Hi, I'd like us to make a benchtop vacuum oven for small food, pharma and materials labs. They dry samples that a normal oven would spoil, under vacuum or in nitrogen, and want to watch them while it runs. Vacuum and temperature have to be readable on the oven itself. No flammable solvents. Plan on 800 a year, at a middle price: cost counts, but a leaky door would sink us.

It needs at least 16 litres and two shelves. Each takes a 200 mm square tray with 30 mm high dishes, 5 kg in all. Shelves should reach anything from 50 to 180 °C fully loaded, and the empty oven should get to 180 °C within an hour. The customer's rotary pump must get it down to 5 mbar. With the pump off, it may lose no more than 20 mbar in 24 hours. Nitrogen comes at up to 0.2 bar above atmosphere, and somebody will forget to turn it off. Both hoses have a 1/4 inch bore.

It stands in a bench bay 520 mm wide and 550 mm deep, under a shelf at 650 mm, and two people lift it in, so 55 kg at most. Power is a 230 V earthed wall socket (CEE 7) where the plug fits either way round. The pump shares that socket, so keep the oven under 1.2 kW. A stuck thermostat mustn't let it run away, whichever way the plug is in. Technicians shut the door with one gloved hand, 50 N at most. They wipe the cold chamber out with alcohol, so shelves and their supports must come out without tools.

---

**What the brief comes down to**

Full vacuum puts 0.101 MPa on every wall. On a door sealed along a 274 mm square that is 0.101 × 274² = 7.6 kN, far more than a hand, a hinge or a latch should see. The walls carry this load at 180 °C and more. There is almost no air to carry heat to the shelves. The permitted leak is 20 mbar × 18.8 l / 86,400 s = 0.004 mbar·l/s.

**1. A box or a cylinder against the atmosphere**

A cylinder carries vacuum with a thinner wall. But flat heaters can't be clamped to it, and shelf supports have no flat hot wall to draw heat from. I choose a box of 254 × 254 × 292 mm in stainless steel 304.

A plain 4 mm wall, clamped at its edges, sees about 0.36 × 0.101 × 254² / 4² = 147 MPa, roughly the steel's yield at 200 °C. A 6 mm wall cures that for about 4.5 kg more. Eight ribs of 4 × 25 mm cure it for 1.7 kg. Either would stay under 55 kg, but people have to lift the oven, so I choose ribs. Between them a strip sees 0.101 × 140² / (2 × 4²) = 62 MPa. The back is 5 mm thick: 0.31 × 0.101 × 254² / 5² = 81 MPa.

**2. Controls under the heat, not beside it**

With 75 mm of glass wool the chamber is 412 mm wide, and the cabinet 460 mm. A control bay of 110 mm beside it would make 570 mm, over the bay's 520. Below the chamber it gives a height of 572 mm, which fits. A sheet baffle parts the cool bay from the hot one, and two channel beams under it carry the chamber.

**3. Letting the atmosphere shut the door**

If the glass were fixed in the door, vacuum would squeeze the gasket further and drag hinges and latch along. So the 12 mm tempered pane floats on four posts, and four springs of about 33 N press it onto a silicone gasket. It can move 1.7 mm inward before its retainers reach the posts' washers. The bead should give about 1.3 mm, so the 7.6 kN goes straight into the chamber's flange. The 0.4 mm left must also cover tolerances and the silicone's set; if an aged gasket needs more, the posts get longer.

The glass sees 0.287 × 0.101 × 274² / 12² = 15 MPa, under a third of the 50 MPa that I allow.

Forgotten nitrogen lifts the pane at 134 N / 274² mm² = 0.0018 MPa, or 18 mbar. The springs are meant to act as the relief valve.

**4. A latch that only fights springs**

Clamping knobs round the door would need several turns each. One lever with a snail cam draws in a pin on the door. The right pair of springs pulls with 67 N. While they are being squeezed, the cam draws the pin in by less than 4 mm per radian, so this takes at most 67 × 4 / 50 = 5 N at the grip, before friction. The cam ends in a dwell, so the pin can't turn the lever back.

**5. A hot chamber in a cool front**

The sealing face must lie flush with the plate that carries hinge and latch, yet the chamber grows. For 180 K, a lug 161 mm from the middle moves 161 × 17e-6 × 180 = 0.5 mm outward, and the upper lugs rise by up to 1 mm. Four lugs therefore stand behind ceramic spacers, and their screws clamp 7 mm sleeves, not the plate. Slots of 9 × 11 mm leave 1 mm sideways and 2 mm up and down.

**6. Heating shelves without air**

Heaters in the shelves would need live connections inside the vacuum, and the shelves wouldn't lift out. I heat the walls from outside. Aluminium racks, clamped to the side walls, conduct heat to aluminium shelves, and the walls radiate the rest.

Each heater is nichrome foil between mica sheets, pressed on under a 3 mm aluminium plate. The sides have 17 ohms each, roof and floor 9.5 ohms. In series they take 230² / 53 = 998 W. The sides get 320 W each, as they feed the racks.

**7. A plug that fits either way**

A cut-out at one end of the heater string could be bypassed by an earth fault when the plug is reversed. So each end has one, mounted on the heater next to it: a limiter for 250 °C on the right, a one-shot fuse for 280 °C on the left. Both supply lines are fused and switched.

**8. Staying tight overnight**

Each line has a needle valve with a 4 mm seat. The chamber connects under the seat, so a shut valve keeps its packing out of the vacuum. The gauge sits between vacuum valve and chamber and still reads with the pump off. Tubes on the chamber side are stainless; beyond the valves, copper is enough.

**Making 800 a year**

- Cabinet, door pan and chamber sheets: laser cut and bent, with no dedicated tools. The cabinet's U is three sheets, joined at the corners.
- Chamber: TIG welded; then sealing face, lugs and groove are milled together, so that welding can't warp them.
- Valves, bushes, sleeves and pins: turned from bar.
- Handle, grip and knobs: compression moulded bakelite over metal inserts.
- Gasket: compression moulded silicone, in one piece without a joint.
- Bought: glass, gauge, thermometer, thermostat, cut-outs, switch, lamps, compression fittings, die-cut glass wool and fasteners.

**Order of assembly**

1. Weld and paint the chassis; fit feet, fuse holders, cord gland and terminal block.
2. Weld and machine the chamber. Clamp on the heaters and connect their leads on the bench, where all four walls can be reached.
3. Slide the chamber in from behind, fix the lugs, then bolt the legs through their slots. Push in the wool under the chamber.
4. Build the control panel with gauge and valves; fit it from the front.
5. Fit the tubes, tightening the nuts in the control bay through a hatch in the floor. Add the thermostat's bulb, the mains wiring, the rest of the wool and the hoops.
6. Fit wrapper, back panel and hatch cover.
7. Fit gasket, racks, shelves and thermometer.
8. Glue the second pane to the door pan; build and hang the door; fit the latch.

**Check against the brief**

- 16 litres: met, 18.8.
- Trays and dishes: met. There are 234 mm between the rack studs. Dishes have 36 mm under the thermometer's dial on the upper shelf, and 79 mm on the lower.
- 5 kg a shelf: not shown. There are about 35 MPa in the shelf's lips at mid-width, with the load spread over the tray, but 5052 aluminium creeps at 180 °C. Its creep strength must be checked, and the lips deepened if need be.
- 50 to 180 °C loaded: to be tested. The thermostat's top setting should give just about 180 °C under full load, so there is no margin: it needs a higher range, and the cut-outs checked against that.
- 180 °C in an hour: to be tested. The steel alone needs 16 kg × 0.5 kJ/kgK × 160 K / 1 kW = 21 minutes.
- 5 mbar, and 20 mbar in 24 hours: to be tested, with a finer gauge than the oven's, whose divisions are 1 inHg (34 mbar).
- Forgotten nitrogen: to be tested. If the pane could lift only 1.3 mm, the gasket's free lip would still reach it by 0.2 mm, and gas would have to push past the lip. If it didn't, 0.2 bar inside the lip's 290 mm square would put 0.02 × 290² = 1.7 kN on hinge and latch. So the pane can lift 2.3 mm. At that stop it clears the lip by 0.8 mm all round, which opens 0.8 × 4 × 290 = 930 mm² for what the purge valve's 4 mm seat lets in. The gas ends up in the room, where it can suffocate: open, until a flow limiter is fitted or the buyer confirms the ventilation.
- Hoses: met, two 1/4 inch barbs at the back.
- Watching the samples: met, through a 227 mm window.
- Reading vacuum: only coarsely, as one division hides both 5 mbar and a day's loss. The buyer must say whether that will do; if not, an absolute gauge goes in. Reading temperature: met, as the thermometer reads to 250 °C. One that ends at 150 °C would miss the top 30 °C; the price is divisions of 5 °C instead of 2.
- Bay: met by the oven itself. 468 mm over the screws, 495 mm from handle to barbs, 572 mm high. Only 55 mm of depth are left for the hoses to turn, so a stiff one needs an elbow. At 90° the open door stays within the cabinet's width.
- 55 kg: met by estimate. Cabinet 16.5, chamber 16, heaters and wool 4.2, door with hinge and latch 6.2, racks and shelves 1.2, controls and pipes 2.7 make 47 kg. I had aimed at 41.
- 1.2 kW: met at 230 V, with 998 W. At 10% overvoltage it would take 253² / 53 = 1,208 W, just over. Still to settle: more than 53.3 ohms plus tolerance in the string, or the buyer's word that 230 V counts.
- Stuck thermostat: two cut-outs are fitted; the overshoot is to be tested.
- 50 N at the lever: to be tested, as friction adds to the springs.
- Cleaning: met. Four knurled nuts free the racks.
- No flammable solvents: a warning label isn't in the model yet. It must also tell users to let cleaning alcohol dry off before heating.
- 800 a year: the processes suit it, but the hours of welding and milling per chamber must be added up. Price: not costed, which is due before release.

Two more weak spots remain. In the fastest warm-up under vacuum, the flange's stress is estimated at 275 MPa, above yield but below twice yield. I rely on a first bake at the works to settle it, and that needs proving. And the floating pane's outside gets hot to the touch. So a second pane, of 4 mm tempered glass, is glued over the window in front of it, with 8 mm of air between; how hot that one gets at 180 °C has to be measured, and it makes the door 0.6 kg heavier, and dearer.

design.py (build123d, millimetres) builds the pieces and their assembly, and ends with product, the parts list, where each made piece names the folder of its shop programs. Its other words: bodies: what moves as one, the first standing still; joins: how the copies of a body hold; joints: a tree, each at 0 in the pose drawn; stops: copies that meet at the end of a range; springs: their two ends; order: each copy with the way it comes from, and how far; show: about six seconds of the product at work; bends: pressed aside as the other moves; carries: the load of its use; yearly: how many are made in a year; spec: the ratings, loads, sizes and flows of such a product; tools: tool points with their payload; harnesses: wires and cables with their ends, holds and runs, cut to length. Part 1 of 4:

FILE: design.py
"""Benchtop laboratory vacuum oven: 18.8 litres, 230 V, 1,000 W, two needle valves, sprung glass door."""

import math

from build123d import *


# Ways in which a piece's own z may point
UP, DOWN, FRONT, BACK, LEFT, RIGHT = (0, 0, 1), (0, 0, -1), (0, -1, 0), (0, 1, 0), (-1, 0, 0), (1, 0, 0)
SIDES = (-1, 1)

# Sheet, holes and fasteners
LIGHT_SHEET, SHEET, HEAVY_SHEET, BEND_R = 1, 1.2, 1.5, 1.5
CLEAR = {3: 3.4, 4: 4.5, 5: 5.5, 6: 6.6}
CLINCH_HOLE = {5: 6.4, 6: 8.7}
TAPPING_PILOT, TAPPING_CLEAR = 3.2, 4.8
PITCH = {3: 0.5, 4: 0.7, 5: 0.8, 6: 1}  # ISO 261, coarse
PAN_HEAD = {3: (5.6, 2.4), 4: (8, 3.1), 4.2: (8, 3.5), 5: (9.5, 3.7)}
NUT_FLATS, NUT_H = {3: 5.5, 4: 7, 5: 8}, {3: 2.4, 4: 3.2, 5: 4.7}  # ISO 4032
FLANGE_NUT_D, FLANGE_NUT_H = 10, 4.6  # DIN 6923, M4
WELD_NUT, WELD_NUT_H, WELD_NUT_HOLE = 7, 3.5, 5  # DIN 928, M4
WASHER_BORE, WASHER_D, WASHER_T = {3: 3.2, 4: 4.3, 5: 5.3, 6: 6.4}, {4: 9, 6: 12}, {4: 0.8, 6: 1.6}  # ISO 7089
CONICAL_D, CONICAL_T = {3: 7, 4: 9, 5: 11}, {3: 0.6, 4: 1, 5: 1.2}  # DIN 6796
STUD_FLANGE, SHORT_STUD_L = (1.5, 0.8), 10  # ISO 13918 PT: by how much the flange is wider than the thread, and its height
POINT_ANGLE, MOUTH = 140, 0.3  # a drill's point, and the chamfer at the mouth of a thread

# Cabinet
WIDTH, DEPTH, HEIGHT = 460, 400, 560
INNER_WIDTH = WIDTH - 2 * SHEET
RECESS = 8  # the front plate lies behind the wrapper's hem
WRAPPER_PLAY = 0.5  # between the wrapper and what it covers, at each side, the top and the hems; room for paint and bending
HEM_R, HEM_NOTCH = 0.65, 4
WRAPPER_LAP = 18  # top and sides are three sheets, lapped and spot welded at the corners
FOOT_D, FOOT_H = 25, 12
FEET = [(s * 195, y) for s in SIDES for y in (48, 360)]
TOP = FOOT_H + HEIGHT
FLOOR = FOOT_H + HEAVY_SHEET
PANEL_FLANGE, BACK_LIP = 26, 10
BAFFLE_Z, BAFFLE_FLANGE = 137, 17
WALL_Y, WALL_TOP = (36, 372), 134  # side walls of the base pan
HAND_HOLES_Y, HAND_HOLES_Z, HAND_HOLE_R = ((56, 192), (216, 352)), (40, 108), 12
HATCH_HALF, HATCH_Y, HATCH_LAP = 160, (40, 190), 14  # in the floor, under valves, gauge, thermostat and lamps
HATCH_SCREWS = [(x, y + s * HATCH_LAP / 2) for s, y in zip(SIDES, HATCH_Y) for x in (-130, 0, 130)]  # the first has a toothed washer
SILL_TOP, REAR_WALL_TOP = 25.5, 51
BEAM_Y, BEAM_W, BEAM_H, BEAM_TAB = (70, 240), 44, 30, 18
FRONT_SCREWS = [(RECESS + 16, z) for z in (76, 288, 500)]  # y, z on each side; so far under the top corners the sides spring in by their play
BACK_SCREWS = [(DEPTH - 16, z) for _, z in FRONT_SCREWS]
BASE_SCREWS = [(y, 28) for y in (124, 284)]
WRAPPER_SCREWS = FRONT_SCREWS + BACK_SCREWS + BASE_SCREWS
BOND_SCREWS = (BACK_SCREWS[0], BASE_SCREWS[1])  # toothed washers bite through the paint, and earth wrapper and back panel
BAY_HALF, BAY_TOP, BAY_R = 212, 118, 4  # opening behind the control panel
VENT_L, VENT_W, VENT_PITCH, VENT_COUNT, VENT_ROWS = 44, 4, 56, 7, (84, 96, 108, 516, 528, 540)
STRIP_T, STRIP_W, STRIP_L = 6, 25, 400  # backing strips of hinge and latch

# Chamber
AXIS_Z = 343  # middle of chamber, door and latch
CHAMBER, CHAMBER_DEPTH, CHAMBER_R, WALL, BACK_T = 254, 292, 10, 4, 5
SHELL = CHAMBER / 2 + WALL
FLANGE_HALF, FLANGE_BORE, FLANGE_T = 144, SHELL - WALL / 2, 11
SHELL_Y = (RECESS + FLANGE_T, RECESS + CHAMBER_DEPTH)  # it butts on the flange; the step takes the fillet weld on the vacuum side, and the shell's tolerance
BACK_Y = SHELL_Y[1] + BACK_T
MIDDLE_Y = sum(BEAM_Y) / 2
LUG_X, LUG_Z, LUG_W, LUG_SLOT, SPACER, SPACER_T = 161, 108, 16, (9, 11), (7.5, 15), 3  # four lugs tie the flange to the front plate, whose slots let the hot chamber grow
LUGS = [(u * LUG_X, v * LUG_Z) for v in SIDES for u in SIDES]
RIM_HALF, RIM_STEP, FLANGE_GAP = 156, SHEET + SPACER_T, 2  # air parts the flange from the front plate, also when heat has raised it by 1
LUG_SLEEVE_D, LUG_SLEEVE_BORE, LUG_COLLAR_D, LUG_COLLAR_T, LUG_SCREW_L = 7, 4.2, 14, 1, 12
LUG_FLOAT = 0.3  # the front plate's room between spacer and collar, of which its paint takes 0.08
LUG_SLEEVE_L = RIM_STEP + LUG_FLOAT
SEAL_HALF, GROOVE_W, GROOVE_H = 137, 6, 4
GASKET_HALF, GASKET_T, BEAD_W, BEAD_H = 147, 2.5, 8, 5
GASKET_FOOT_W, GASKET_RIB_W, GASKET_RIB_Z = 4.4, 6.8, (-3, -2)
SEAL_LIP_H = BEAD_H + 1.5
SEAL_LIP_INSIDE = ((141.5, GASKET_T), (142, 4.1), (145, SEAL_LIP_H))  # half width and height at root, knee and tip
SEAL_LIP_OUTSIDE = ((142.6, GASKET_T), (142.7, 3.7), (145.3, 6), (145.3, SEAL_LIP_H))
RIB_AT, RIB_T, RIB_H, RIB_L = 70, 4, RIM_HALF - SHELL, 2 * (MIDDLE_Y - RECESS - FLANGE_T)
LEG_T, LEG_H, LEG_FOOT, LEG_L, LEG_BOLT, LEG_SLOT = 2, 70, 30, 220, 18, 10
LEG_WINDOW_Y, LEG_WINDOW_Z, LEG_WINDOW_R = (10, 88), (16, 48), 8
LEG_X = RIB_AT + RIB_T / 2
LEG_BOLTS = [(s * (LEG_X + LEG_BOLT), y) for y in BEAM_Y for s in SIDES]
PORT_AT, PORT_D, PORT_L, PORT_SPIGOT, PORT_BORE = 100, 20, 20, 12, 6
WOOL, WOOL_R = 75, 6
WOOL_PORT, WOOL_EARTH, WOOL_BULB, WOOL_LEADS, WOOL_CHANNEL, WOOL_BOLTS = 32, 16, 10, (36, 36), 130, 8  # openings in the batts
WOOL_SLITS = {"capillary": 2, "leads": 8, "tube": WOOL_PORT}
WOOL_Y = (RECESS + FLANGE_T, BACK_Y + WOOL)
HOOP_D, HOOP_R, HOOP_EYE, HOOP_TAIL, HOOP_SCREW_X = 2, 3, 3.2, 5, 216  # wire hoops over the batts
HOOP_Y, HOOP_HALF, HOOP_Z = (MIDDLE_Y, BACK_Y + WOOL / 2), SHELL + WOOL + HOOP_D / 2, BAFFLE_Z + HOOP_D / 2
HOOP_SCREWS = [(s * HOOP_SCREW_X, y) for y in HOOP_Y for s in SIDES]
HOOP_FOOT = [(HOOP_SCREW_X - HOOP_TAIL, HOOP_EYE), (HOOP_SCREW_X + HOOP_EYE, HOOP_EYE), (HOOP_SCREW_X + HOOP_EYE, -HOOP_EYE), (HOOP_HALF, -HOOP_EYE)]
HOOP_SIDE = [(x, y, HOOP_Z) for x, y in HOOP_FOOT] + [(*HOOP_FOOT[-1], AXIS_Z + HOOP_HALF)]
HOOP_PATH = [(s * x, y, z) for s in SIDES for x, y, z in HOOP_SIDE[::-s]]

# Heating
HEATER_L, HEATER_W, HEATER_HOLE = 260, 120, 8
MICA_T, FOIL_T, PLATE_T = 0.5, 0.1, 3
COVER_AT = MICA_T + FOIL_T  # the layers' heights over the chamber's wall
PLATE_AT = COVER_AT + MICA_T
HEATER_T = PLATE_AT + PLATE_T
TRACK_W, WIDE_TRACK_W, TRACK_PITCH, TRACK_LOOPS, CREEPAGE = 2.2, 3.8, 6, 21, 5  # the wide track is that of roof and floor
POLE_AT, TAIL_W, TAIL_T, TAIL_R = 7, 9, 0.3, 0.6
TAIL_START, TAIL_RISE, TAIL_SCREW, TAIL_END, LEAD_SCREW = 86, 98, 110, 115, 121  # along the heater, from its middle
INSULATOR_U, INSULATOR_HALF, INSULATOR_H, INSULATOR_TAPPED, BARRIER_H, INSULATOR_EAR, INSULATOR_EAR_T = (104, 127), 14, 9, 6, 5, 19, 4
INSULATOR_STUDS = [(sum(INSULATOR_U) / 2, s * INSULATOR_EAR) for s in SIDES]
BRACE_AT, BRACE_W, BRACE_H = 37, 22, 11
BRACE_STUDS = (-96, 0, 96)
STUD_L, PLATE_STUD_L = 16, 12
SLEEVE_D, SLEEVE_BORE, SLEEVE_L, BULB_D, BULB_L = 8, 6.4, 100, 6, 120
BULB_X, BULB_DROP = SHELL + HEATER_T + SLEEVE_D / 2, BRACE_AT + BRACE_W / 2 + SLEEVE_D / 2
BULB_Z = AXIS_Z - BULB_DROP - (SLEEVE_BORE - BULB_D) / 2  # it lies on the bottom of its sleeve
CUTOUT_AT, CUTOUT_EAR, CUTOUT_EAR_T, CUTOUT_H = 40, 12, 1, 12  # the limiter sits on the right heater's plate, the thermal fuse on the left one's
CUTOUT_STUDS = [(CUTOUT_AT, s * CUTOUT_EAR) for s in SIDES]
CUTOUT_TABS = [(0, s * 4.5) for s in SIDES]
JUMPER_WAY = ((70, 4.5, 23), (110, POLE_AT, 30), (150, POLE_AT, 30), (150, POLE_AT, 14.5))  # of the wire from a cut-out to its heater: along, across and over the wall
EARTH_WAY = 22  # where the earth wire leaves the rear insulation
TAB_W, TAB_T, TAB_L = 6.3, 0.8, 8  # quick-connect tab, DIN 46244
FLAG_AT = 5  # the middle of a flag receptacle, over its tab's root

# Shelves and thermometer
SHELF_Z, SHELF_Y = (291.5, 378), 20
SHELF_W, SHELF_DEPTH, LIP_W, LIP_H, LIP_TAPER = 248, 254, 232, 7, 9  # the lip's taper stops at the bend
SHELF_HOLE, SHELF_PITCH, SHELF_ROWS, SHELF_COLUMN = 8, 12.7, 15, 73
SHELF_LEAD = (4, 15)  # the rear corners taper, to find the way between the racks
RACK_H, RACK_T, RACK_Y, RACK_STOP, RACK_R = 150, 2, 20, 20, 8
RACK_PINS_Y, RACK_HOLE, RACK_NUT = (70, 222), 7, (5, 20, 5)  # DIN 467
RUNNER, RUNNER_L, RUNNER_SLOT, RUNNER_MITRE = 6, 248, 2.5, 60
SLOT_Z = [z - HEAVY_SHEET + RUNNER_SLOT / 2 for z in SHELF_Z]
RACK_Z = sum(SLOT_Z) / 2
THERMOMETER_Z, THERMOMETER_Y, THERMOMETER_D, THERMOMETER_T = 436, 19, 44, 9
THERMOMETER_STEM, CLIP_T, CLIP_W, CLIP_SPAN, CLIP_BEND_R = 4, 0.6, 14, 36, 2.5
CLIP_DROP = AXIS_Z + CHAMBER / 2 - THERMOMETER_Z
CLIP_R, CLIP_SLIT, CLIP_GRIP, CLIP_WINDOW_W, CLIP_WINDOW_Z = 4, 2, 0.4, 8, (5 - CLIP_DROP, -6)

# Door
DOOR, DOOR_DEPTH, DOOR_Y = 338, 21, -17
DOOR_INSIDE = DOOR / 2 - SHEET
WINDOW, WINDOW_R = 227, 14
OUTER_PANE, OUTER_PANE_R, OUTER_PANE_T = 250, 12, 4  # glued over the window, clear of the handle
EDGE_SCREW_Y = -6
EDGE_SCREWS = {-1: (0,), 1: (-76, 76)}  # one on the left edge, two on the right
GLASS, GLASS_T, GLASS_Y, GLASS_CORNER = 310, 12, -9, 201  # the corners are cut off at 45 degrees
PAD_T, PAD_LAP, RETAINER_T, RETAINER_W, WING_AT, WING_W = 1, 5.5, 1.5, 33, 88, 16
EAR_W, EAR_Y, EAR_BORE = 14, -3, 8
POST_AT, POST_D, POST_L, POST_WASHER = 150, 7.1, 16, (4.3, 12, 1)  # ISO 7093
RAIL_T, RAIL_W, RAIL_H, RAIL_L, HANDLE_ACCESS = 2, 30, DOOR_DEPTH - SHEET, 318, 10
RAIL_Y = DOOR_Y + SHEET
SPRING_D, SPRING_WIRE, SPRING_COILS, SPRING_FREE = 11, 1.2, 3, 16  # about 35 N each with the door shut
SPRING_L = EAR_Y - RAIL_Y - RAIL_T
CORNERS = ((1, 1), (-1, 1), (-1, -1), (1, -1))
HANDLE_X, HANDLE_SCREW, INSERT_D, INSERT_L = 150, 38, 6.4, 7
HANDLE_ROWS = ((0, 6.6, 25), (13, 7.1, 23.5), (26, 8.1, 19.5), (36, 8, 15), (44, 6.2, 10), (50, 3.4, 5), (53, 1.2, 1.8))  # from the middle, half width, height
HANDLE_ARCH = ((-10, 32, 18), (0, 30, 14), (10, 32, 18))  # the room for the fingers: x, half length, height

# Hinge
BAR_X, BAR, BAR_SCREW = -189.5, 19, 127.5
PIVOT_Y, PIVOT_D = -4.5, 8
BAR_EDGE, BAR_RECESS_D, BAR_RECESS_H, BAR_SINK = 1, 14, 1.5, 12
BAR_HEAD_D, BAR_HEAD_H = 11.3, 3.3  # ISO 2009, M6
BAR_HEAD_Y = RECESS - BAR + BAR_RECESS_H + (BAR_SINK - 6) / 2 - BAR_HEAD_H
PIVOT_TAPPED, PIVOT_DRILLED, BUSH_BORE = 12, 15, 4.2
LINK_T, LINK_W, LINK_SCREWS_X = 3, 14, (-160.5, -103.5)
BUSH_D, BUSH_T = 13, 1.6
SHIM, THRUST_T, SHIM_T = (8.1, 14), 1.5, 1  # DIN 988; the shim under the lower link is picked from 0.3 to 1.7 so that both links bear
ARM_AT = DOOR_INSIDE - LINK_T  # the hinge rail's arms lie against the links
ARM_SCREWS = [(-DOOR_INSIDE - x, PIVOT_Y - RAIL_Y) for x in LINK_SCREWS_X]
BAR_L = 2 * (ARM_AT - THRUST_T)
DOOR_SWING = 167.8

# Latch
LATCH_X, LATCH_Y, LATCH_W, LATCH_H, CHEEK_H, CHEEK_CUT = 198.5, -11, 28.5, 54, 29, 12
LATCH_SCREWS, LATCH_SLOT = ((-6.4, 20.5), (6.4, 20.5), (0, -20.5)), 5.5  # the third lies behind the lever; the slots set the cam's gap to the door
SHAFT_D, SHOULDER_D, SHAFT_HEAD_D, SHAFT_X = 9.5, 10.5, 13, (171.5, 217.5)
CAM_BORE = SHOULDER_D + 0.1
SHAFT_WASHER, SHAFT_SHIM_T, WAVE_H = (9.7, 13), 0.5, 0.8  # the wave washer is 1.5 high when free, and presses with about 30 N
CHEEK_X = LATCH_X - LATCH_W / 2
SHOULDER_X = CHEEK_X - WAVE_H - SHAFT_SHIM_T
SHAFT_PIN_D, SHAFT_PIN_L = 2, 8  # ISO 8752, behind the shaft
SHAFT_PIN_X = CHEEK_X + HEAVY_SHEET + SHAFT_SHIM_T + SHAFT_PIN_D / 2
LEVER_X, GRIP_D, GRIP_L, GRIP_EDGE, FERRULE_D, FERRULE_T = 195.5, (13.5, 19), 55, 1.5, 12.5, 2.5
GRIP_CORE_D, GRIP_CORE_AT = (8, 11), 27  # cored for an even wall
LEVER_SEAT, LEVER_SEAT_W, LEVER_THREAD, LEVER_THREAD_L, GRIP_STUD, STUD_RELIEF = 3.5, 13, 6, 7.5, (7, 22), (4.7, 1.5)
STRIKE_Y, STRIKE_AT, STRIKE_D, STRIKE_H, STRIKE_W = -1, 12, 6, 39, 17
STRIKE_COLLAR, STRIKE_THREAD, STRIKE_SLOT = (8, 2.5), 10, 1
CAM_X, CAM_T, CAM_HEEL = 174.5, 3, 6.5
CAM_DWELL = 18  # degrees to either side of the pin
STRIKE_R = math.hypot(STRIKE_Y - LATCH_Y, STRIKE_AT)
STRIKE_ANGLE = math.degrees(math.atan2(-STRIKE_AT, STRIKE_Y - LATCH_Y))
LATCH_LEAN = 9  # the grip meets the front plate so far past upright, at either end
LATCH_SWING = 180 + LATCH_LEAN

# Control panel
PANEL_W, PANEL_Z, PANEL_T = 450, (24, 134.5), 1.5
PANEL_Y = RECESS - PANEL_T
PANEL_STUDS = [(s * 218.5, z) for s in SIDES for z in (48, 96)]  # level with the hand holes, under the beam
PANEL_STUD_HOLE, PANEL_EARTH = 6, (130, 100)  # the hole clears the stud's flange
TRIM_DEPTH, TRIM_T, TRIM_LAP = 7, 1.5, 1.2
VALVE_X, VALVE_Z = (-182, -105), 59  # purge, vacuum
DIAL_Z = 69.5
GAUGE_BEZEL, GAUGE_FACE, GAUGE_CASE, GAUGE_PROUD = 73, 56, 58, 5
GAUGE_DEPTH, GAUGE_STUD, GAUGE_SOCKET, GAUGE_BRACKET = 25, 21, 14, (70, 28, 28)
THERMOSTAT_X, THERMOSTAT_HOLE, THERMOSTAT_TILT, THERMOSTAT_SCREW = 78.5, 20.5, 15, 14
THERMOSTAT_BODY, THERMOSTAT_SHAFT, THERMOSTAT_FLAT, THERMOSTAT_REACH = (43, 35, 29), 6, 4.6, 11.5
CAPILLARY_AT, CAPILLARY_D, CAPILLARY_BORE, CAPILLARY_R, CAPILLARY_BOSS = 11, 1.5, 0.5, 8, 4
CAPILLARY_Z, CAPILLARY_RISE_Y, CAPILLARY_SHIFT_Y = 96, (66, 91), (200, 300)
KNOB_BUSH_D, KNOB_BUSH_BORE, KNOB_BUSH_TOP, KNOB_GAP, KNOB_TOP, SET_SCREW_AT = 12, 6.1, 12, 1, 14, 7
DIAL_KNOB_D, DIAL_KNOB_EDGE, RIDGE_H, RIDGE = (19, 18.2), 1.5, 1.5, ((-2, -6.5), (2, -6.5), (0.8, 7.4), (-0.8, 7.4))
SCALE_SWEEP, SCALE_TICKS, SCALE_R = 300, 46, (21, 29, 31.5)
LAMP_Z, HEATER_LAMP_X, POWER_LAMP_X, SWITCH_X = 55.5, 137.5, 172.5, 201.5
BEZEL_H, RED_LENS, AMBER_LENS = 2.5, (11.5, 7, 1), (14, 8.4, 1.6)  # diameter, height, edge
LENS_RINGS, LENS_STEP = (10, 8, 6, 3.6), 0.7  # the amber lens rises in rings
BUSHING, LAMP_DEPTH, SWITCH_BODY, BAT_PIVOT, BAT_THROW = 12, 28, (18, 30, 20), 3.5, 12
BUSHING_HOLE, BUSHING_FLAT, HOLE_FLAT = 12.2, 5.2, 5.3  # a flat keeps switch and fuse holders from turning
THERMOSTAT_TABS = [(s * 11.6, 0) for s in SIDES]
LAMP_TABS = [(0, s * 3.2) for s in SIDES]
SWITCH_TABS = [(u * 5, v * 9) for u in SIDES for v in SIDES]

# Needle valves; heights along the stem, from the panel's back
KNOB_D, KNOB_FLUTES, KNOB_H, KNOB_AT, KNOB_DISH = 35, 20, 9.5, 15.5, 3.5
KNOB_RIM, KNOB_DRAFT, FLUTE_AT, FLUTE_R = 5, 0.3, 18.4, 2.1
KNOB_HUB_D, KNOB_HOLLOW, KNOB_INSERT_D, KNOB_SQUARE, KNOB_PILOT = (14, 15), 3, 10, 5, 5.2
VALVE_SQUARE, VALVE_L, SIDE_PORT = 30, 48, -19  # an elbow screwed to the end of its thread clears the needle
BONNET_D, BONNET_PITCH, BONNET_H, BONNET_RELIEF = 14, 1, 11, (12.6, 0.8, 1.8)
PACKING_D, PACKING_FLOOR, PACKING_WASHER_T, PACKING_H, FOLLOWER_H = 10, 4, 1, 4, 3
GLAND_FLATS, GLAND_THREAD, GLAND_CAP, GLAND_BORE, GLAND_RELIEF = 17, 6.5, 2.5, 6.4, (14.3, 1.5)
STEM_D, STEM_THREAD, STEM_PITCH, STEM_TOP, STEM_FLATS, VALVE_LIFT = 6, 8, 1, 20, KNOB_SQUARE - 0.1, 3
STEM_SCREW, BODY_TAPPED, STEM_TAPPED, STEM_DRILLED = (-8, PACKING_FLOOR - VALVE_LIFT), -10, 8, 10
SEAT_AT, SEAT_D, NEEDLE_D = -27, 4, 5  # a cone of 60 degrees shuts on the rim of a reamed hole
CONE = math.tan(math.radians(60))
STEM_FLATS_AT, KNOB_INSERT_L = KNOB_AT - 0.5, STEM_TOP - KNOB_AT
SEAT_APEX = SEAT_AT - CONE * SEAT_D / 2
NEEDLE_TIP = (1.25, SEAT_APEX + CONE * 1.25)
FOLLOWER_AT = PACKING_FLOOR + PACKING_WASHER_T + PACKING_H

# Pipework
# Ports are Rp 1/4 with 11 of full thread, and seal on tapered R 1/4 ends (ISO 7-1) with PTFE paste; 1/4 NPT would need a taper tap
# The R 1/4 ends are drawn parallel, at their gauge diameter
PIPE, PIPE_PITCH, PIPE_CORE, PIPE_IN, PIPE_TAPPED, PIPE_DRILLED = 13.157, 1.337, 11.8, 9, 13.7, 16
UNF, UNF_PITCH = 11.11, 1.27  # 7/16-20 thread of a 1/4 compression fitting
TUBE_D, TUBE_WALL, TUBE_R = 6.35, 0.9, 16
TUBE_BORE = TUBE_D - 2 * TUBE_WALL
SOCKET = 8  # how far a tube enters its fitting
CONNECTOR_SEAT, ELBOW_H, ELBOW_SEAT, TEE_L, BULKHEAD_SEAT, BULKHEAD_H, BULKHEAD_HOLE = 10, 11, 11, 24, 12, 19, 11.5
TEE_Y, GAUGE_LOOP_Y = 68, 150  # the loop gives by the 2.6 that two taper threads may differ in depth, at 175 MPa
SUPPLY_Y, SUPPLY_Z = RECESS - SIDE_PORT, VALVE_Z - VALVE_SQUARE / 2 - ELBOW_H
TUBE_SHIFT = 47  # a tube that leaves its fitting sideways turns so far from it
BARB_X, BARB_L = [x + TUBE_SHIFT for x in VALVE_X], 34
BARB_FLATS, BARB_HEX, BARB_ROOT, BARB_CREST, BARB_BORE = 17, (3, 9), 6.2, 7.6, 4.2  # for hose of 1/4 inch bore
BARB_TEETH, BARB_TOOTH, BARB_LAND = (18, 24, 30), 4, 0.5
RISER_X, RISER_Y = (TUBE_SHIFT, VALVE_X[0]), WOOL_Y[1] + TUBE_D / 2  # vacuum, purge
VALVE_END_Y, PORT_END_Y, PORT_ELBOW_Y = RECESS + VALVE_L + CONNECTOR_SEAT, BACK_Y + PORT_L + CONNECTOR_SEAT, BACK_Y + PORT_L + ELBOW_H
SUPPLY_PATH = [(ELBOW_SEAT, SUPPLY_Y, SUPPLY_Z), (TUBE_SHIFT, SUPPLY_Y, SUPPLY_Z), (TUBE_SHIFT, DEPTH - BULKHEAD_SEAT, SUPPLY_Z)]
GAUGE_PATH = [(VALVE_X[1], VALVE_END_Y, VALVE_Z), (VALVE_X[1], GAUGE_LOOP_Y, VALVE_Z), (0, GAUGE_LOOP_Y, DIAL_Z), (0, TEE_Y + ELBOW_SEAT, DIAL_Z)]
VACUUM_PATH = [(ELBOW_SEAT, TEE_Y, DIAL_Z), (TUBE_SHIFT, TEE_Y, DIAL_Z), (TUBE_SHIFT, RISER_Y, DIAL_Z), (TUBE_SHIFT, RISER_Y, AXIS_Z - PORT_AT),
               (TUBE_SHIFT, PORT_ELBOW_Y, AXIS_Z - PORT_AT), (ELBOW_SEAT, PORT_ELBOW_Y, AXIS_Z - PORT_AT)]
PURGE_PATH = [(VALVE_X[0], VALVE_END_Y, VALVE_Z), (VALVE_X[0], RISER_Y, VALVE_Z), (VALVE_X[0], RISER_Y, AXIS_Z + PORT_AT), (0, RISER_Y, AXIS_Z + PORT_AT), (0, PORT_END_Y, AXIS_Z + PORT_AT)]

# Mains parts
MAINS_Z, FUSE_X, FUSE_DEPTH, GLAND_X, GLAND_D, CORD_D = 33, (100, 132), 30, 180, 16, 7
BLOCK_AT, BLOCK_SIZE, BLOCK_SCREW, BLOCK_PITCH = (120, 226), (44, 40, 12), 28, (14, 9)
BASE_EARTHS = ((204, 318), (30, 318), (204, 130))  # one each for the cord, the chamber's bond and the panel's
EARTH_FLANGE, RING_T, LOCK_T = 1.5, 1, 0.6  # stud flange, ring terminal, toothed washer
TIE_MOUNTS = ((178, 150), (178, 225), (80, 318))
P_CLIP_EAR, P_CLIP_LINER, P_CLIP_T, P_CLIP_GAP = 10, 2, 1, 2.5
LOOM_X, LOOM_Y, LOOM_D = 80, 390, 5.5  # the wires that rise to the chamber
CLIP_SCREWS_X, CLIP_SCREW_DROP = [x + P_CLIP_EAR for x in (LOOM_X, BULB_X, *RISER_X)], 10  # for loom, capillary and tubes, on the baffle's rear flange
PLUG_AT = (40, 440, 18.5)


def at(x, y, z, way=UP, turn=0):
    """The place whose z points along way, turned about it; on upright faces its y points up."""
    across = {BACK: LEFT, RIGHT: BACK, LEFT: FRONT}.get(way, RIGHT)
    return Location(Plane((x, y, z), x_dir=across, z_dir=way)) * Rot(0, 0, turn)


def polar(radius, angle):
    return radius * math.cos(math.radians(angle)), radius * math.sin(math.radians(angle))


def across(axis, offset):
    """The sketch plane square to an axis; its coordinates are the other two, in the order x, y, z."""
    return {"x": Plane.YZ.offset(offset), "y": Plane.XZ.offset(-offset), "z": Plane.XY.offset(offset)}[axis]


def outline(plane, points):
    """A polygon of (u, v) corners; a third number rounds that corner."""
    with BuildSketch(plane) as sketch:
        Polygon(*[p[:2] for p in points], align=None)
        for u, v, radius in (p for p in points if len(p) == 3):
            fillet(sketch.vertices().sort_by_distance((u, v, 0))[0], radius)
    return sketch.sketch


def rect(u0, v0, u1, v1, *radius):
    return [(u, v, *radius) for u, v in ((u0, v0), (u1, v0), (u1, v1), (u0, v1))]


def square(side, *radius):
    return rect(-side / 2, -side / 2, side / 2, side / 2, *radius)


def hexagon(flats):
    return [polar(flats / math.sqrt(3), a) for a in range(0, 360, 60)]


def chamber_square(half):
    """A square whose corners are concentric with the chamber's."""
    return rect(-half, -half, half, half, half - CHAMBER / 2 + CHAMBER_R)


def bent(path, thickness, radius=BEND_R):
    """The section of a sheet with square bends: path is one face, and the metal lies to its left."""
    ways = [(Vector(b) - Vector(a)).normalized() for a, b in zip(path, path[1:])]
    lefts = [Vector(-w.Y, w.X) * thickness for w in ways]
    near, far = [path[0]], [tuple(Vector(path[0]) + lefts[0])[:2]]
    for k, corner in enumerate(path[1:-1]):
        radii = (radius + thickness, radius) if ways[k].cross(ways[k + 1]).Z > 0 else (radius, radius + thickness)
        near.append((*corner, radii[0]))
        far.append((*tuple(Vector(corner) + lefts[k] + lefts[k + 1])[:2], radii[1]))
    return near + [path[-1], tuple(Vector(path[-1]) + lefts[-1])[:2]] + far[::-1]


def swept(path, radius, outside, inside=None):
    """A bent wire or tube that starts at its origin."""
    points = [Vector(p) - Vector(path[0]) for p in path]
    with BuildPart() as part:
        with BuildLine() as line:
            FilletPolyline(*points, radius=radius)
        with BuildSketch(Plane((0, 0, 0), z_dir=points[1])):
            Circle(outside / 2)
            if inside:
                Circle(inside / 2, mode=Mode.SUBTRACT)
        sweep(path=line.wire())
    return part.part


# Features, used inside BuildPart


def prism(axis, points, start, end, mode=Mode.ADD):
    extrude(outline(across(axis, start), points), end - start, dir={"x": RIGHT, "y": BACK, "z": UP}[axis], mode=mode)


def pocket(axis, points, start, end):
    prism(axis, points, start, end, Mode.SUBTRACT)


def rounds(axis, d, centres, start, end, mode=Mode.ADD):
    with BuildSketch(across(axis, start)) as sketch:
        with Locations(*centres):
            Circle(d / 2)
    extrude(sketch.sketch, end - start, dir={"x": RIGHT, "y": BACK, "z": UP}[axis], mode=mode)


def holes(axis, d, centres, start, end):
    rounds(axis, d, centres, start, end, Mode.SUBTRACT)


def slots(d, length, angle, centres, start, end):
    with BuildSketch(across("z", start)) as sketch:
        with Locations(*centres):
            SlotOverall(length, d, rotation=angle)
    extrude(sketch.sketch, end - start, dir=UP, mode=Mode.SUBTRACT)


def flatted_holes(axis, centres, start, end):
    with BuildSketch(across(axis, start)) as sketch:
        with Locations(*centres):
            Circle(BUSHING_HOLE / 2)
            with Locations((0, HOLE_FLAT)):
                Rectangle(BUSHING, BUSHING, align=(Align.CENTER, Align.MIN), mode=Mode.SUBTRACT)
    extrude(sketch.sketch, end - start, dir={"y": BACK, "z": UP}[axis], mode=Mode.SUBTRACT)


def bushing_flat(start, end):
    pocket("z", rect(-BUSHING / 2, BUSHING_FLAT, BUSHING / 2, BUSHING / 2), start, end)


def rod(d, start, end):
    rounds("z", d, [(0, 0)], start, end)


def bore(d, start, end):
    holes("z", d, [(0, 0)], start, end)


def turned(*points, mode=Mode.ADD):
    """Revolves (radius, z) corners about z."""
    revolve(outline(Plane.XZ, points), Axis.Z, mode=mode)


def hex_blank(flats, start, end):
    """A hexagon with its corners turned off at 30 degrees."""
    corner, edge = flats * 0.6, flats * 0.058
    with BuildPart() as blank:
        turned((0, start), (flats * 0.49, start), (corner, start + edge), (corner, end - edge), (flats * 0.49, end), (0, end))
        prism("z", hexagon(flats), start, end, Mode.INTERSECT)
    add(blank.part)


def drill_point(d):
    return d / 2 / math.tan(math.radians(POINT_ANGLE / 2))


def tapped_hole(place, d, core, tapped, drilled):
    """A blind thread with a chamfered mouth; the place's z looks out of the face."""
    with BuildPart() as hole:
        turned((0, 0), (d / 2 + MOUTH, 0), (d / 2, -MOUTH), (d / 2, -tapped), (core / 2, -tapped), (core / 2, -drilled), (0, -drilled - drill_point(core)))
    add(place * hole.part, mode=Mode.SUBTRACT)


def rims(part, *circles):
    """The round edges about z, each given by its diameter and height."""
    return [e for e in part.edges().filter_by(GeomType.CIRCLE) if any(abs(2 * e.radius - d) + (e.arc_center - (0, 0, z)).length < 1e-3 for d, z in circles)]


def flange(axis, edge, side, height, start, end, thickness=SHEET):
    """A flange along axis, on a sheet whose outer face is z = 0. edge is its outer face, side the way that this looks, height its reach in z."""
    path = [(edge - side * (BEND_R + thickness + 1), 0), (edge, 0), (edge, height)]
    prism(axis, bent(path if side * height > 0 else path[::-1], thickness), start, end)


def ticks(radii, first, sweep, count, major=5):
    """Angle, root and tip of each tick of a scale, clockwise from first; radii are the root, and the tips of small and large ticks."""
    return [(first - sweep * k / (count - 1), radii[0], radii[1] if k % major else radii[2]) for k in range(count)]


def engrave_ticks(centre, z, marks, width):
    with BuildSketch(Plane.XY.offset(z)) as sketch:
        for angle, root, tip in marks:
            with Locations(Pos(*centre) * Rot(0, 0, angle) * Pos((root + tip) / 2, 0)):
                Rectangle(abs(tip - root), width)
    extrude(sketch.sketch, 0.3, dir=DOWN, mode=Mode.SUBTRACT)


def tabs(centres, start, end, width=TAB_W):
    for u, v in centres:
        prism("z", rect(u - width / 2, v - TAB_T / 2, u + width / 2, v + TAB_T / 2), start, end)


# Cabinet. The sheets keep the oven's x, and its y or z along their length.

SET, HEAVY_SET = BEND_R + SHEET, BEND_R + HEAVY_SHEET  # from a flange's outer face to the start of its bend
HALF, INNER_TOP = INNER_WIDTH / 2 - WRAPPER_PLAY, TOP - SHEET - WRAPPER_PLAY
HEM_NOSE = HEM_R + SHEET
DECK_HALF = HALF - HEAVY_SHEET
TOP_FLANGE_HALF = WIDTH / 2 - WRAPPER_LAP - 1


def hem(origin, way, length):
    """The wrapper's front edge, folded back inside to just short of the front plate."""
    with BuildSketch(Plane(origin, x_dir=BACK, z_dir=way)) as sketch:
        for radius, mode in ((HEM_NOSE, Mode.ADD), (HEM_R, Mode.SUBTRACT)):
            Circle(radius, mode=mode)
            Rectangle(RECESS - WRAPPER_PLAY - HEM_NOSE, 2 * radius, align=(Align.MIN, Align.CENTER), mode=mode)
    extrude(sketch.sketch, length)


def make_wrapper_top():
    """The hem's nose runs out over those of the sides; its inner leg is notched to clear their bends."""
    w = WIDTH / 2
    with BuildPart() as part:
        prism("z", rect(-w, HEM_NOSE, w, DEPTH), -SHEET, 0)
        hem((-w, HEM_NOSE, -HEM_NOSE), RIGHT, WIDTH)
        for s in SIDES:
            pocket("z", rect(s * (w - HEM_NOTCH), HEM_NOSE, s * w, RECESS), -2 * HEM_NOSE, -HEM_NOSE)
    return part.part


def make_wrapper_right():
    top = HEIGHT - SHEET
    with BuildPart() as part:
        prism("y", bent([(0, 0), (0, top), (-WRAPPER_LAP, top)], SHEET), HEM_NOSE, DEPTH)
        hem((-HEM_NOSE, HEM_NOSE, 0), UP, HEIGHT - HEM_NOTCH)
        holes("x", TAPPING_CLEAR, [(y, z - FOOT_H) for y, z in WRAPPER_SCREWS], -SHEET, 0)
    return part.part


def make_wrapper_left():
    with BuildPart() as part:
        mirror(make_wrapper_right(), Plane.YZ)
    return part.part


def make_front_plate():
    top = INNER_TOP
    with BuildPart() as part:
        prism("z", rect(SET - HALF, FOOT_H, HALF - SET, top - SET), -SHEET, 0)
        for s in SIDES:
            flange("y", s * HALF, s, -PANEL_FLANGE, FOOT_H, top - SET)
        flange("x", top, 1, -PANEL_FLANGE, -TOP_FLANGE_HALF, TOP_FLANGE_HALF)
        pocket("z", [(u, v + AXIS_Z, r) for u, v, r in chamber_square(FLANGE_HALF + FLANGE_GAP)], -SHEET, 0)
        pocket("z", rect(-BAY_HALF, SILL_TOP, BAY_HALF, BAY_TOP, BAY_R), -SHEET, 0)
        holes("z", CLEAR[6], [(BAR_X, AXIS_Z + s * BAR_SCREW) for s in SIDES], -SHEET, 0)
        holes("z", CLEAR[4], [(LATCH_X + u, AXIS_Z + v) for u, v in LATCH_SCREWS], -SHEET, 0)
        holes("z", PANEL_STUD_HOLE, PANEL_STUDS, -SHEET, 0)
        slots(*LUG_SLOT, 90, [(u, AXIS_Z + v) for u, v in LUGS], -SHEET, 0)
        holes("x", TAPPING_PILOT, [(z, RECESS - y) for y, z in FRONT_SCREWS], -HALF, HALF)
    return part.part


def make_base_pan():
    """Floor of the control bay; its side walls carry the baffle, its rear wall the ports and the cord"""
    t, front, flat = HEAVY_SHEET, RECESS + SHEET, HALF - HEAVY_SET
    with BuildPart() as part:
        prism("z", rect(-flat, front + HEAVY_SET, flat, DEPTH - HEAVY_SET), 0, t)
        for s in SIDES:
            flange("y", s * HALF, s, WALL_TOP - FOOT_H, *WALL_Y, t)
        flange("x", front, -1, SILL_TOP - FOOT_H, -flat, flat, t)
        flange("x", DEPTH, 1, REAR_WALL_TOP - FOOT_H, -flat, flat, t)
        for y0, y1 in HAND_HOLES_Y:
            pocket("x", rect(y0, HAND_HOLES_Z[0] - FOOT_H, y1, HAND_HOLES_Z[1] - FOOT_H, HAND_HOLE_R), -HALF, HALF)
        holes("x", TAPPING_PILOT, [(y, z - FOOT_H) for y, z in BASE_SCREWS], -HALF, HALF)
        holes("z", CLINCH_HOLE[5], FEET, 0, t)
        pocket("z", rect(-HATCH_HALF, HATCH_Y[0], HATCH_HALF, HATCH_Y[1], HAND_HOLE_R), 0, t)
        holes("z", TAPPING_PILOT, HATCH_SCREWS, 0, t)
        holes("z", CLEAR[4], [(BLOCK_AT[0] + s * BLOCK_SCREW, BLOCK_AT[1]) for s in SIDES], 0, t)
        holes("y", BULKHEAD_HOLE, [(x, SUPPLY_Z - FOOT_H) for x in BARB_X], DEPTH - t, DEPTH)
        flatted_holes("y", [(x, MAINS_Z - FOOT_H) for x in FUSE_X], DEPTH - t, DEPTH)
        holes("y", GLAND_D + 0.2, [(GLAND_X, MAINS_Z - FOOT_H)], DEPTH - t, DEPTH)
    return part.part


def make_hatch_cover():
    """Off, it lets spanners reach the tube nuts, and hands the controls' terminals"""
    half = HATCH_HALF + HATCH_LAP
    with BuildPart() as part:
        prism("z", rect(-half, HATCH_Y[0] - HATCH_LAP, half, HATCH_Y[1] + HATCH_LAP, HAND_HOLE_R), -LIGHT_SHEET, 0)
        holes("z", TAPPING_CLEAR, HATCH_SCREWS, -LIGHT_SHEET, 0)
    return part.part


def make_heat_baffle():
    """Deck between the control bay and the hot bay; its side flanges leave room for the beams, and tubes and wires rise behind it"""
    front, rear, gap = RECESS + SHEET, WOOL_Y[1], BEAM_W / 2 + 2
    with BuildPart() as part:
        prism("z", rect(SET - DECK_HALF, front + SET, DECK_HALF - SET, rear - SET), -SHEET, 0)
        for s, edge in zip(SIDES, (front, rear)):
            flange("y", s * DECK_HALF, s, -BAFFLE_FLANGE, BEAM_Y[0] + gap, BEAM_Y[1] - gap)
            flange("y", s * DECK_HALF, s, -BAFFLE_FLANGE, BEAM_Y[1] + gap, WALL_Y[1])
            flange("x", edge, s, -BAFFLE_FLANGE, SET - DECK_HALF, DECK_HALF - SET)
        holes("z", CLEAR[6], LEG_BOLTS, -SHEET, 0)
        holes("z", TAPPING_PILOT, HOOP_SCREWS, -SHEET, 0)
        holes("y", TAPPING_PILOT, [(x, -CLIP_SCREW_DROP) for x in CLIP_SCREWS_X], rear - SHEET, rear)
    return part.part


def make_baffle_beam():
    """A channel under the deck; its webs and end tabs lead the chamber's weight and the door's push into the base pan's walls"""
    w, end = BEAM_W / 2, DECK_HALF - HEAVY_SET
    with BuildPart() as part:
        prism("x", bent([(w, -BEAM_H), (w, 0), (-w, 0), (-w, -BEAM_H)], HEAVY_SHEET), -end, end)
        for s in SIDES:
            flange("y", s * DECK_HALF, s, -BEAM_TAB, HEAVY_SET - w, w - HEAVY_SET, HEAVY_SHEET)
            prism("y", rect(-DECK_HALF, -BEAM_H, DECK_HALF, -HEAVY_SET), *sorted((s * w, s * (w - HEAVY_SHEET))))
        holes("z", CLINCH_HOLE[6], [(s * (LEG_X + LEG_BOLT), 0) for s in SIDES], -HEAVY_SHEET, 0)
    return part.part


def backing_strip(d, screws):
    """Spans the front plate beside its opening, so that it doesn't twist under the pull of the door's springs"""
    with BuildPart() as part:
        prism("z", rect(-STRIP_W / 2, -STRIP_L / 2, STRIP_W / 2, STRIP_L / 2), -STRIP_T, 0)
        holes("z", d, screws, -STRIP_T, 0)
    return part.part


def make_hinge_backing():
    return backing_strip(6, [(0, s * BAR_SCREW) for s in SIDES])


def make_latch_backing():
    return backing_strip(4, LATCH_SCREWS)


def make_back_panel():
    """Air enters the lower slots, rises round the insulation and leaves by the upper ones"""
    t, bottom, top = LIGHT_SHEET, REAR_WALL_TOP + 0.5, INNER_TOP
    inset = BEND_R + t
    with BuildPart() as part:
        prism("z", rect(inset - HALF, bottom + inset, HALF - inset, top - inset), -t, 0)
        for s in SIDES:
            flange("y", s * HALF, s, -PANEL_FLANGE, bottom + inset, top - inset, t)
        flange("x", top, 1, -PANEL_FLANGE, -TOP_FLANGE_HALF, TOP_FLANGE_HALF, t)
        flange("x", bottom, -1, -BACK_LIP, inset - HALF, HALF - inset, t)
        with BuildSketch():
            with Locations(*[(0, z) for z in VENT_ROWS]), GridLocations(VENT_PITCH, 0, VENT_COUNT, 1):
                SlotOverall(VENT_L, VENT_W)
        extrude(amount=-t, mode=Mode.SUBTRACT)
        holes("x", TAPPING_PILOT, [(z, y - DEPTH) for y, z in BACK_SCREWS], -HALF, HALF)
    return part.part


def make_foot():
    with BuildPart() as part:
        turned((2.75, 0), (FOOT_D / 2, 0), (FOOT_D / 2 - 2, FOOT_H, 1.5), (6, FOOT_H), (6, FOOT_H / 2), (2.75, FOOT_H / 2))
    return part.part


# Chamber: TIG welded on the vacuum side; ribs, flange and back are stitched outside. Vacuum stresses it to 85 MPa, 0.6 of its yield at 200 C.
# The fastest warm-up raises that to 250 MPa in the corners, which lag at 110 C, and 275 at the flange: under twice their yield of 160, so it shakes down at the works' first bake


def make_chamber_half():
    with BuildPart() as part:
        prism("y", bent([(0, -SHELL), (SHELL, -SHELL), (SHELL, SHELL), (0, SHELL)], WALL, CHAMBER_R), 0, SHELL_Y[1] - SHELL_Y[0])
    return part.part


def make_chamber_back():
    with BuildPart() as part:
        prism("z", chamber_square(SHELL), 0, BACK_T)
        holes("z", PORT_SPIGOT, [(0, s * PORT_AT) for s in SIDES], 0, BACK_T)
    return part.part


def chamber_ring(inner, outer, start, end, mode=Mode.ADD):
    plane = Plane.XY.offset(start)
    extrude(outline(plane, chamber_square(outer)) - outline(plane, chamber_square(inner)), end - start, dir=UP, mode=mode)


LUG_OUTLINES = [rect(math.copysign(FLANGE_HALF, u), v - LUG_W / 2, u + math.copysign(LUG_W / 2, u), v + LUG_W / 2, LUG_W / 4) for u, v in LUGS]

def make_chamber_flange():
    """The sealing face stands in the front plate's opening. The rim behind it takes the ribs' ends, and holds the mouth square under vacuum.
    The lugs are milled with the face, so their spacers set it flush with the plate that carries hinge and latch."""
    with BuildPart() as part:
        chamber_ring(FLANGE_BORE, RIM_HALF, -FLANGE_T, -RIM_STEP)
        chamber_ring(FLANGE_BORE, FLANGE_HALF, -RIM_STEP, 0)
        for lug in LUG_OUTLINES:
            prism("z", lug, -FLANGE_T, -RIM_STEP)
        holes("z", 4, LUGS, -FLANGE_T, 0)
        chamber_ring(SEAL_HALF - GROOVE_W / 2, SEAL_HALF + GROOVE_W / 2, -GROOVE_H, 0, Mode.SUBTRACT)
    return part.part


def make_flange_sleeve():
    """Screwed hard onto a lug, it takes the screw's preload. The front plate slides under its collar, pressed only by a door spring's 35 N,
    as heat moves the lug up to 0.8 upward and 0.4 outward"""
    top = LUG_SLEEVE_L + LUG_COLLAR_T
    with BuildPart() as part:
        rod(LUG_SLEEVE_D, 0, LUG_SLEEVE_L)
        rod(LUG_COLLAR_D, LUG_SLEEVE_L, top)
        chamfer(rims(part, (LUG_SLEEVE_D, 0), (LUG_COLLAR_D, top)), 0.2)
        bore(LUG_SLEEVE_BORE, 0, top)
    return part.part


def make_door_gasket():
    """Silicone of 60 Shore A, drawn free. The foot's ribs grip the groove, and the door's springs fold the lip by 1.5, until the glass meets the bead.
    The lip is 0.6 to 0.8 thick beyond its knee, and meets the glass at 39 degrees: dry, at a friction of 1, it folds with about 40 N of the springs' 134.
    Vacuum presses the lip onto the glass and squeezes the bead by about 1.3; overpressure lifts the glass and escapes."""
    with BuildPart() as lip:
        for rows, mode in ((SEAL_LIP_OUTSIDE, Mode.ADD), (SEAL_LIP_INSIDE, Mode.SUBTRACT)):
            loft([outline(across("z", z), chamber_square(half)) for half, z in rows], ruled=True, mode=mode)
    with BuildPart() as part:
        chamber_ring(SEAL_HALF - BEAD_W / 2, SEAL_HALF + BEAD_W / 2, 0, BEAD_H)
        fillet(part.edges().group_by(Axis.Z)[-1], 2.5)
        chamber_ring(SHELL, GASKET_HALF, 0, GASKET_T)
        chamber_ring(SEAL_HALF - GASKET_FOOT_W / 2, SEAL_HALF + GASKET_FOOT_W / 2, -GROOVE_H, 0)
        chamber_ring(SEAL_HALF - GASKET_RIB_W / 2, SEAL_HALF + GASKET_RIB_W / 2, *GASKET_RIB_Z)
        add(lip.part)
    return part.part


def make_chamber_rib():
    with BuildPart() as part:
        prism("x", rect(-RIB_T / 2, 0, RIB_T / 2, RIB_H), -RIB_L / 2, RIB_L / 2)
    return part.part


def make_chamber_leg():
    """The windows leave little metal to lead heat down to the baffle; the slots let the flange come up to its spacers before the bolts are tightened."""
    with BuildPart() as part:
        prism("y", bent([(0, LEG_H), (0, 0), (LEG_FOOT, 0)], LEG_T, LEG_T), -LEG_L / 2, LEG_L / 2)
        for s in SIDES:
            pocket("x", rect(s * LEG_WINDOW_Y[0], LEG_WINDOW_Z[0], s * LEG_WINDOW_Y[1], LEG_WINDOW_Z[1], LEG_WINDOW_R), 0, LEG_T)
        slots(CLEAR[6], LEG_SLOT, 90, [(LEG_BOLT, y - MIDDLE_Y) for y in BEAM_Y], 0, LEG_T)
    return part.part


def pipe_port(place):
    tapped_hole(place, PIPE, PIPE_CORE, PIPE_TAPPED, PIPE_DRILLED)


def make_port_stub():
    """Its spigot ends flush with the chamber's inside, where it is welded."""
    with BuildPart() as part:
        rod(PORT_D, 0, PORT_L)
        rod(PORT_SPIGOT - 0.2, -BACK_T, 0)
        chamfer(rims(part, (PORT_D, PORT_L), (PORT_SPIGOT - 0.2, -BACK_T)), 0.5)
        bore(PORT_BORE, -BACK_T, PORT_L)
        pipe_port(at(0, 0, PORT_L))
    return part.part


def weld_stud(d, length):
    with BuildPart() as part:
        rod(d, 0, length)
        chamfer(part.edges().sort_by(Axis.Z)[-1], 0.5)
    return part.part


def flanged_stud(d, length):
    with BuildPart() as part:
        add(weld_stud(d, length))
        rod(d + STUD_FLANGE[0], 0, STUD_FLANGE[1])
    return part.part


def make_weld_stud():
    return flanged_stud(5, STUD_L)


# Heating. The sides, which warm racks, shelves and work, have 320 W each, 1 W/cm2; roof and floor have 180 W, so that they don't run ahead of the sensed sides.
# Each heater is a foil element, hot pressed between two mica sheets with their own silicone binder.
# Braces squeeze it onto the wall under an aluminium plate, which evens out its heat and carries terminals, bulb and cut-outs.
# Unbroken mica of 0.5 parts the foil from the earthed wall and plate; along any surface it is 5 or more from earth.

HEATER_STUDS = [(u, s * BRACE_AT) for u in BRACE_STUDS for s in SIDES]
HEATER_OUTLINE = rect(-HEATER_L / 2, -HEATER_W / 2, HEATER_L / 2, HEATER_W / 2, 2)


def heater_layer(thickness, round_tails=None):
    """round_tails is the room that its window leaves round the element's tails."""
    prism("z", HEATER_OUTLINE, 0, thickness)
    holes("z", HEATER_HOLE, HEATER_STUDS, 0, thickness)
    if round_tails:
        half = POLE_AT + TAIL_W / 2 + round_tails
        pocket("z", rect(TAIL_START - round_tails, -half, TAIL_RISE + round_tails, half, round_tails), 0, thickness)


def make_base_mica():
    with BuildPart() as part:
        heater_layer(MICA_T)
    return part.part


def make_cover_mica():
    with BuildPart() as part:
        heater_layer(MICA_T, 1)
    return part.part


def make_pressure_plate():
    with BuildPart() as part:
        heater_layer(PLATE_T, 1 + CREEPAGE)
        holes("z", 3, INSULATOR_STUDS + CUTOUT_STUDS, 0, PLATE_T)
    return part.part


def meander(width):
    """A track of NiCr 80/20 foil. The loops stop short of the studs, and of the two wide pads that take the tails."""
    turn = TRACK_PITCH / 2
    margin, last = turn + width / 2, TRACK_LOOPS * TRACK_PITCH - turn
    with BuildPart() as part:
        with BuildSketch():
            with BuildLine():
                u, v = -last, 0
                for k in range(1, TRACK_LOOPS + 1):
                    at_stud = any(abs(u + turn - stud) < HEATER_HOLE / 2 + CREEPAGE + margin for stud in BRACE_STUDS)
                    tip = (BRACE_AT - HEATER_HOLE / 2 if at_stud else HEATER_W / 2) - CREEPAGE - margin
                    Line((u, v), (u, tip))
                    CenterArc((u + turn, tip), turn, 0, 180)
                    u += TRACK_PITCH
                    at_pad = u + turn + margin > TAIL_START - CREEPAGE
                    v = POLE_AT if k == TRACK_LOOPS else margin + (POLE_AT + TAIL_W / 2 + 1 + CREEPAGE if at_pad else turn / 2)
                    Line((u, tip), (u, v))
                    if k < TRACK_LOOPS:
                        CenterArc((u + turn, v), turn, 180, 180)
                    u += TRACK_PITCH
                offset(amount=width / 2)
            make_face()
            Polygon(*rect(TAIL_START, POLE_AT - TAIL_W / 2, last + width / 2, POLE_AT + TAIL_W / 2), align=None)
            mirror(about=Plane.XZ)
        extrude(amount=FOIL_T, dir=UP)
    return part.part


def make_heater_element():
    """For a side: 3.35 m long, 17 ohms hot, 320 W at 74 V."""
    return meander(TRACK_W)


def make_low_power_heater_element():
    """For roof or floor: 3.2 m long, 9.5 ohms hot, 180 W at 41 V."""
    return meander(WIDE_TRACK_W)


def make_terminal_tab():
    """A soft nickel tail from the element's pad up to the insulator, between whose barriers it can't turn."""
    top = HEATER_T + INSULATOR_H - COVER_AT
    with BuildPart() as part:
        prism("y", bent([(TAIL_START, 0), (TAIL_RISE, 0), (TAIL_RISE, top), (TAIL_END, top)], TAIL_T, TAIL_R), -TAIL_W / 2, TAIL_W / 2)
        holes("z", CLEAR[4], [(TAIL_SCREW, 0)], top, top + TAIL_T)
    return part.part


def make_terminal_insulator():
    """A barrier block. Each pole is a captive bar with one screw for the tail and one for the lead, so torque and pull go into the pressure plate."""
    (start, end), top, channel = INSULATOR_U, INSULATOR_H + BARRIER_H, TAIL_W / 2 + 0.2
    with BuildPart() as part:
        prism("z", rect(start, -INSULATOR_HALF, end, INSULATOR_HALF, 1), 0, top)
        with BuildSketch():
            SlotCenterPoint((INSULATOR_STUDS[0][0], 0), INSULATOR_STUDS[0], 10)
        extrude(amount=INSULATOR_EAR_T)
        holes("z", CLEAR[3], INSULATOR_STUDS, 0, INSULATOR_EAR_T)
        for v in (s * POLE_AT for s in SIDES):
            pocket("z", rect(start, v - channel, end, v + channel), INSULATOR_H, top)
            holes("z", 4, [(TAIL_SCREW, v), (LEAD_SCREW, v)], INSULATOR_H - INSULATOR_TAPPED, INSULATOR_H)
    return part.part


def make_heater_brace():
    w = BRACE_W / 2
    with BuildPart() as part:
        prism("x", bent([(-w, BRACE_H), (-w, 0), (w, 0), (w, BRACE_H)], SHEET), -HEATER_L / 2, HEATER_L / 2)
        holes("z", CLEAR[5], [(u, 0) for u in BRACE_STUDS], 0, SHEET)
    return part.part


def make_bulb_sleeve():
    with BuildPart() as part:
        rod(SLEEVE_D, -SLEEVE_L / 2, SLEEVE_L / 2)
        bore(SLEEVE_BORE, -SLEEVE_L / 2, SLEEVE_L / 2)
    return part.part


def make_thermostat_bulb():
    r, end = BULB_D / 2, BULB_L / 2
    with BuildPart() as part:
        turned((0, -end), (1, -end), (r, 4 - end), (r, end - 5), (1, end), (0, end))
    return part.part


def disc_cutout():
    with BuildPart() as part:
        with BuildSketch():
            SlotCenterPoint((0, 0), (0, CUTOUT_EAR), 8)
        extrude(amount=CUTOUT_EAR_T)
        turned((0, 0), (8.2, 0), (8.2, 4), (7.6, 4), (7.6, CUTOUT_H), (0, CUTOUT_H))
        holes("z", CLEAR[3], [(0, s * CUTOUT_EAR) for s in SIDES], 0, CUTOUT_EAR_T)
        tabs(CUTOUT_TABS, CUTOUT_H, CUTOUT_H + TAB_L)
    return part.part


def make_limit_thermostat():
    return disc_cutout()


def make_thermal_fuse():
    return disc_cutout()
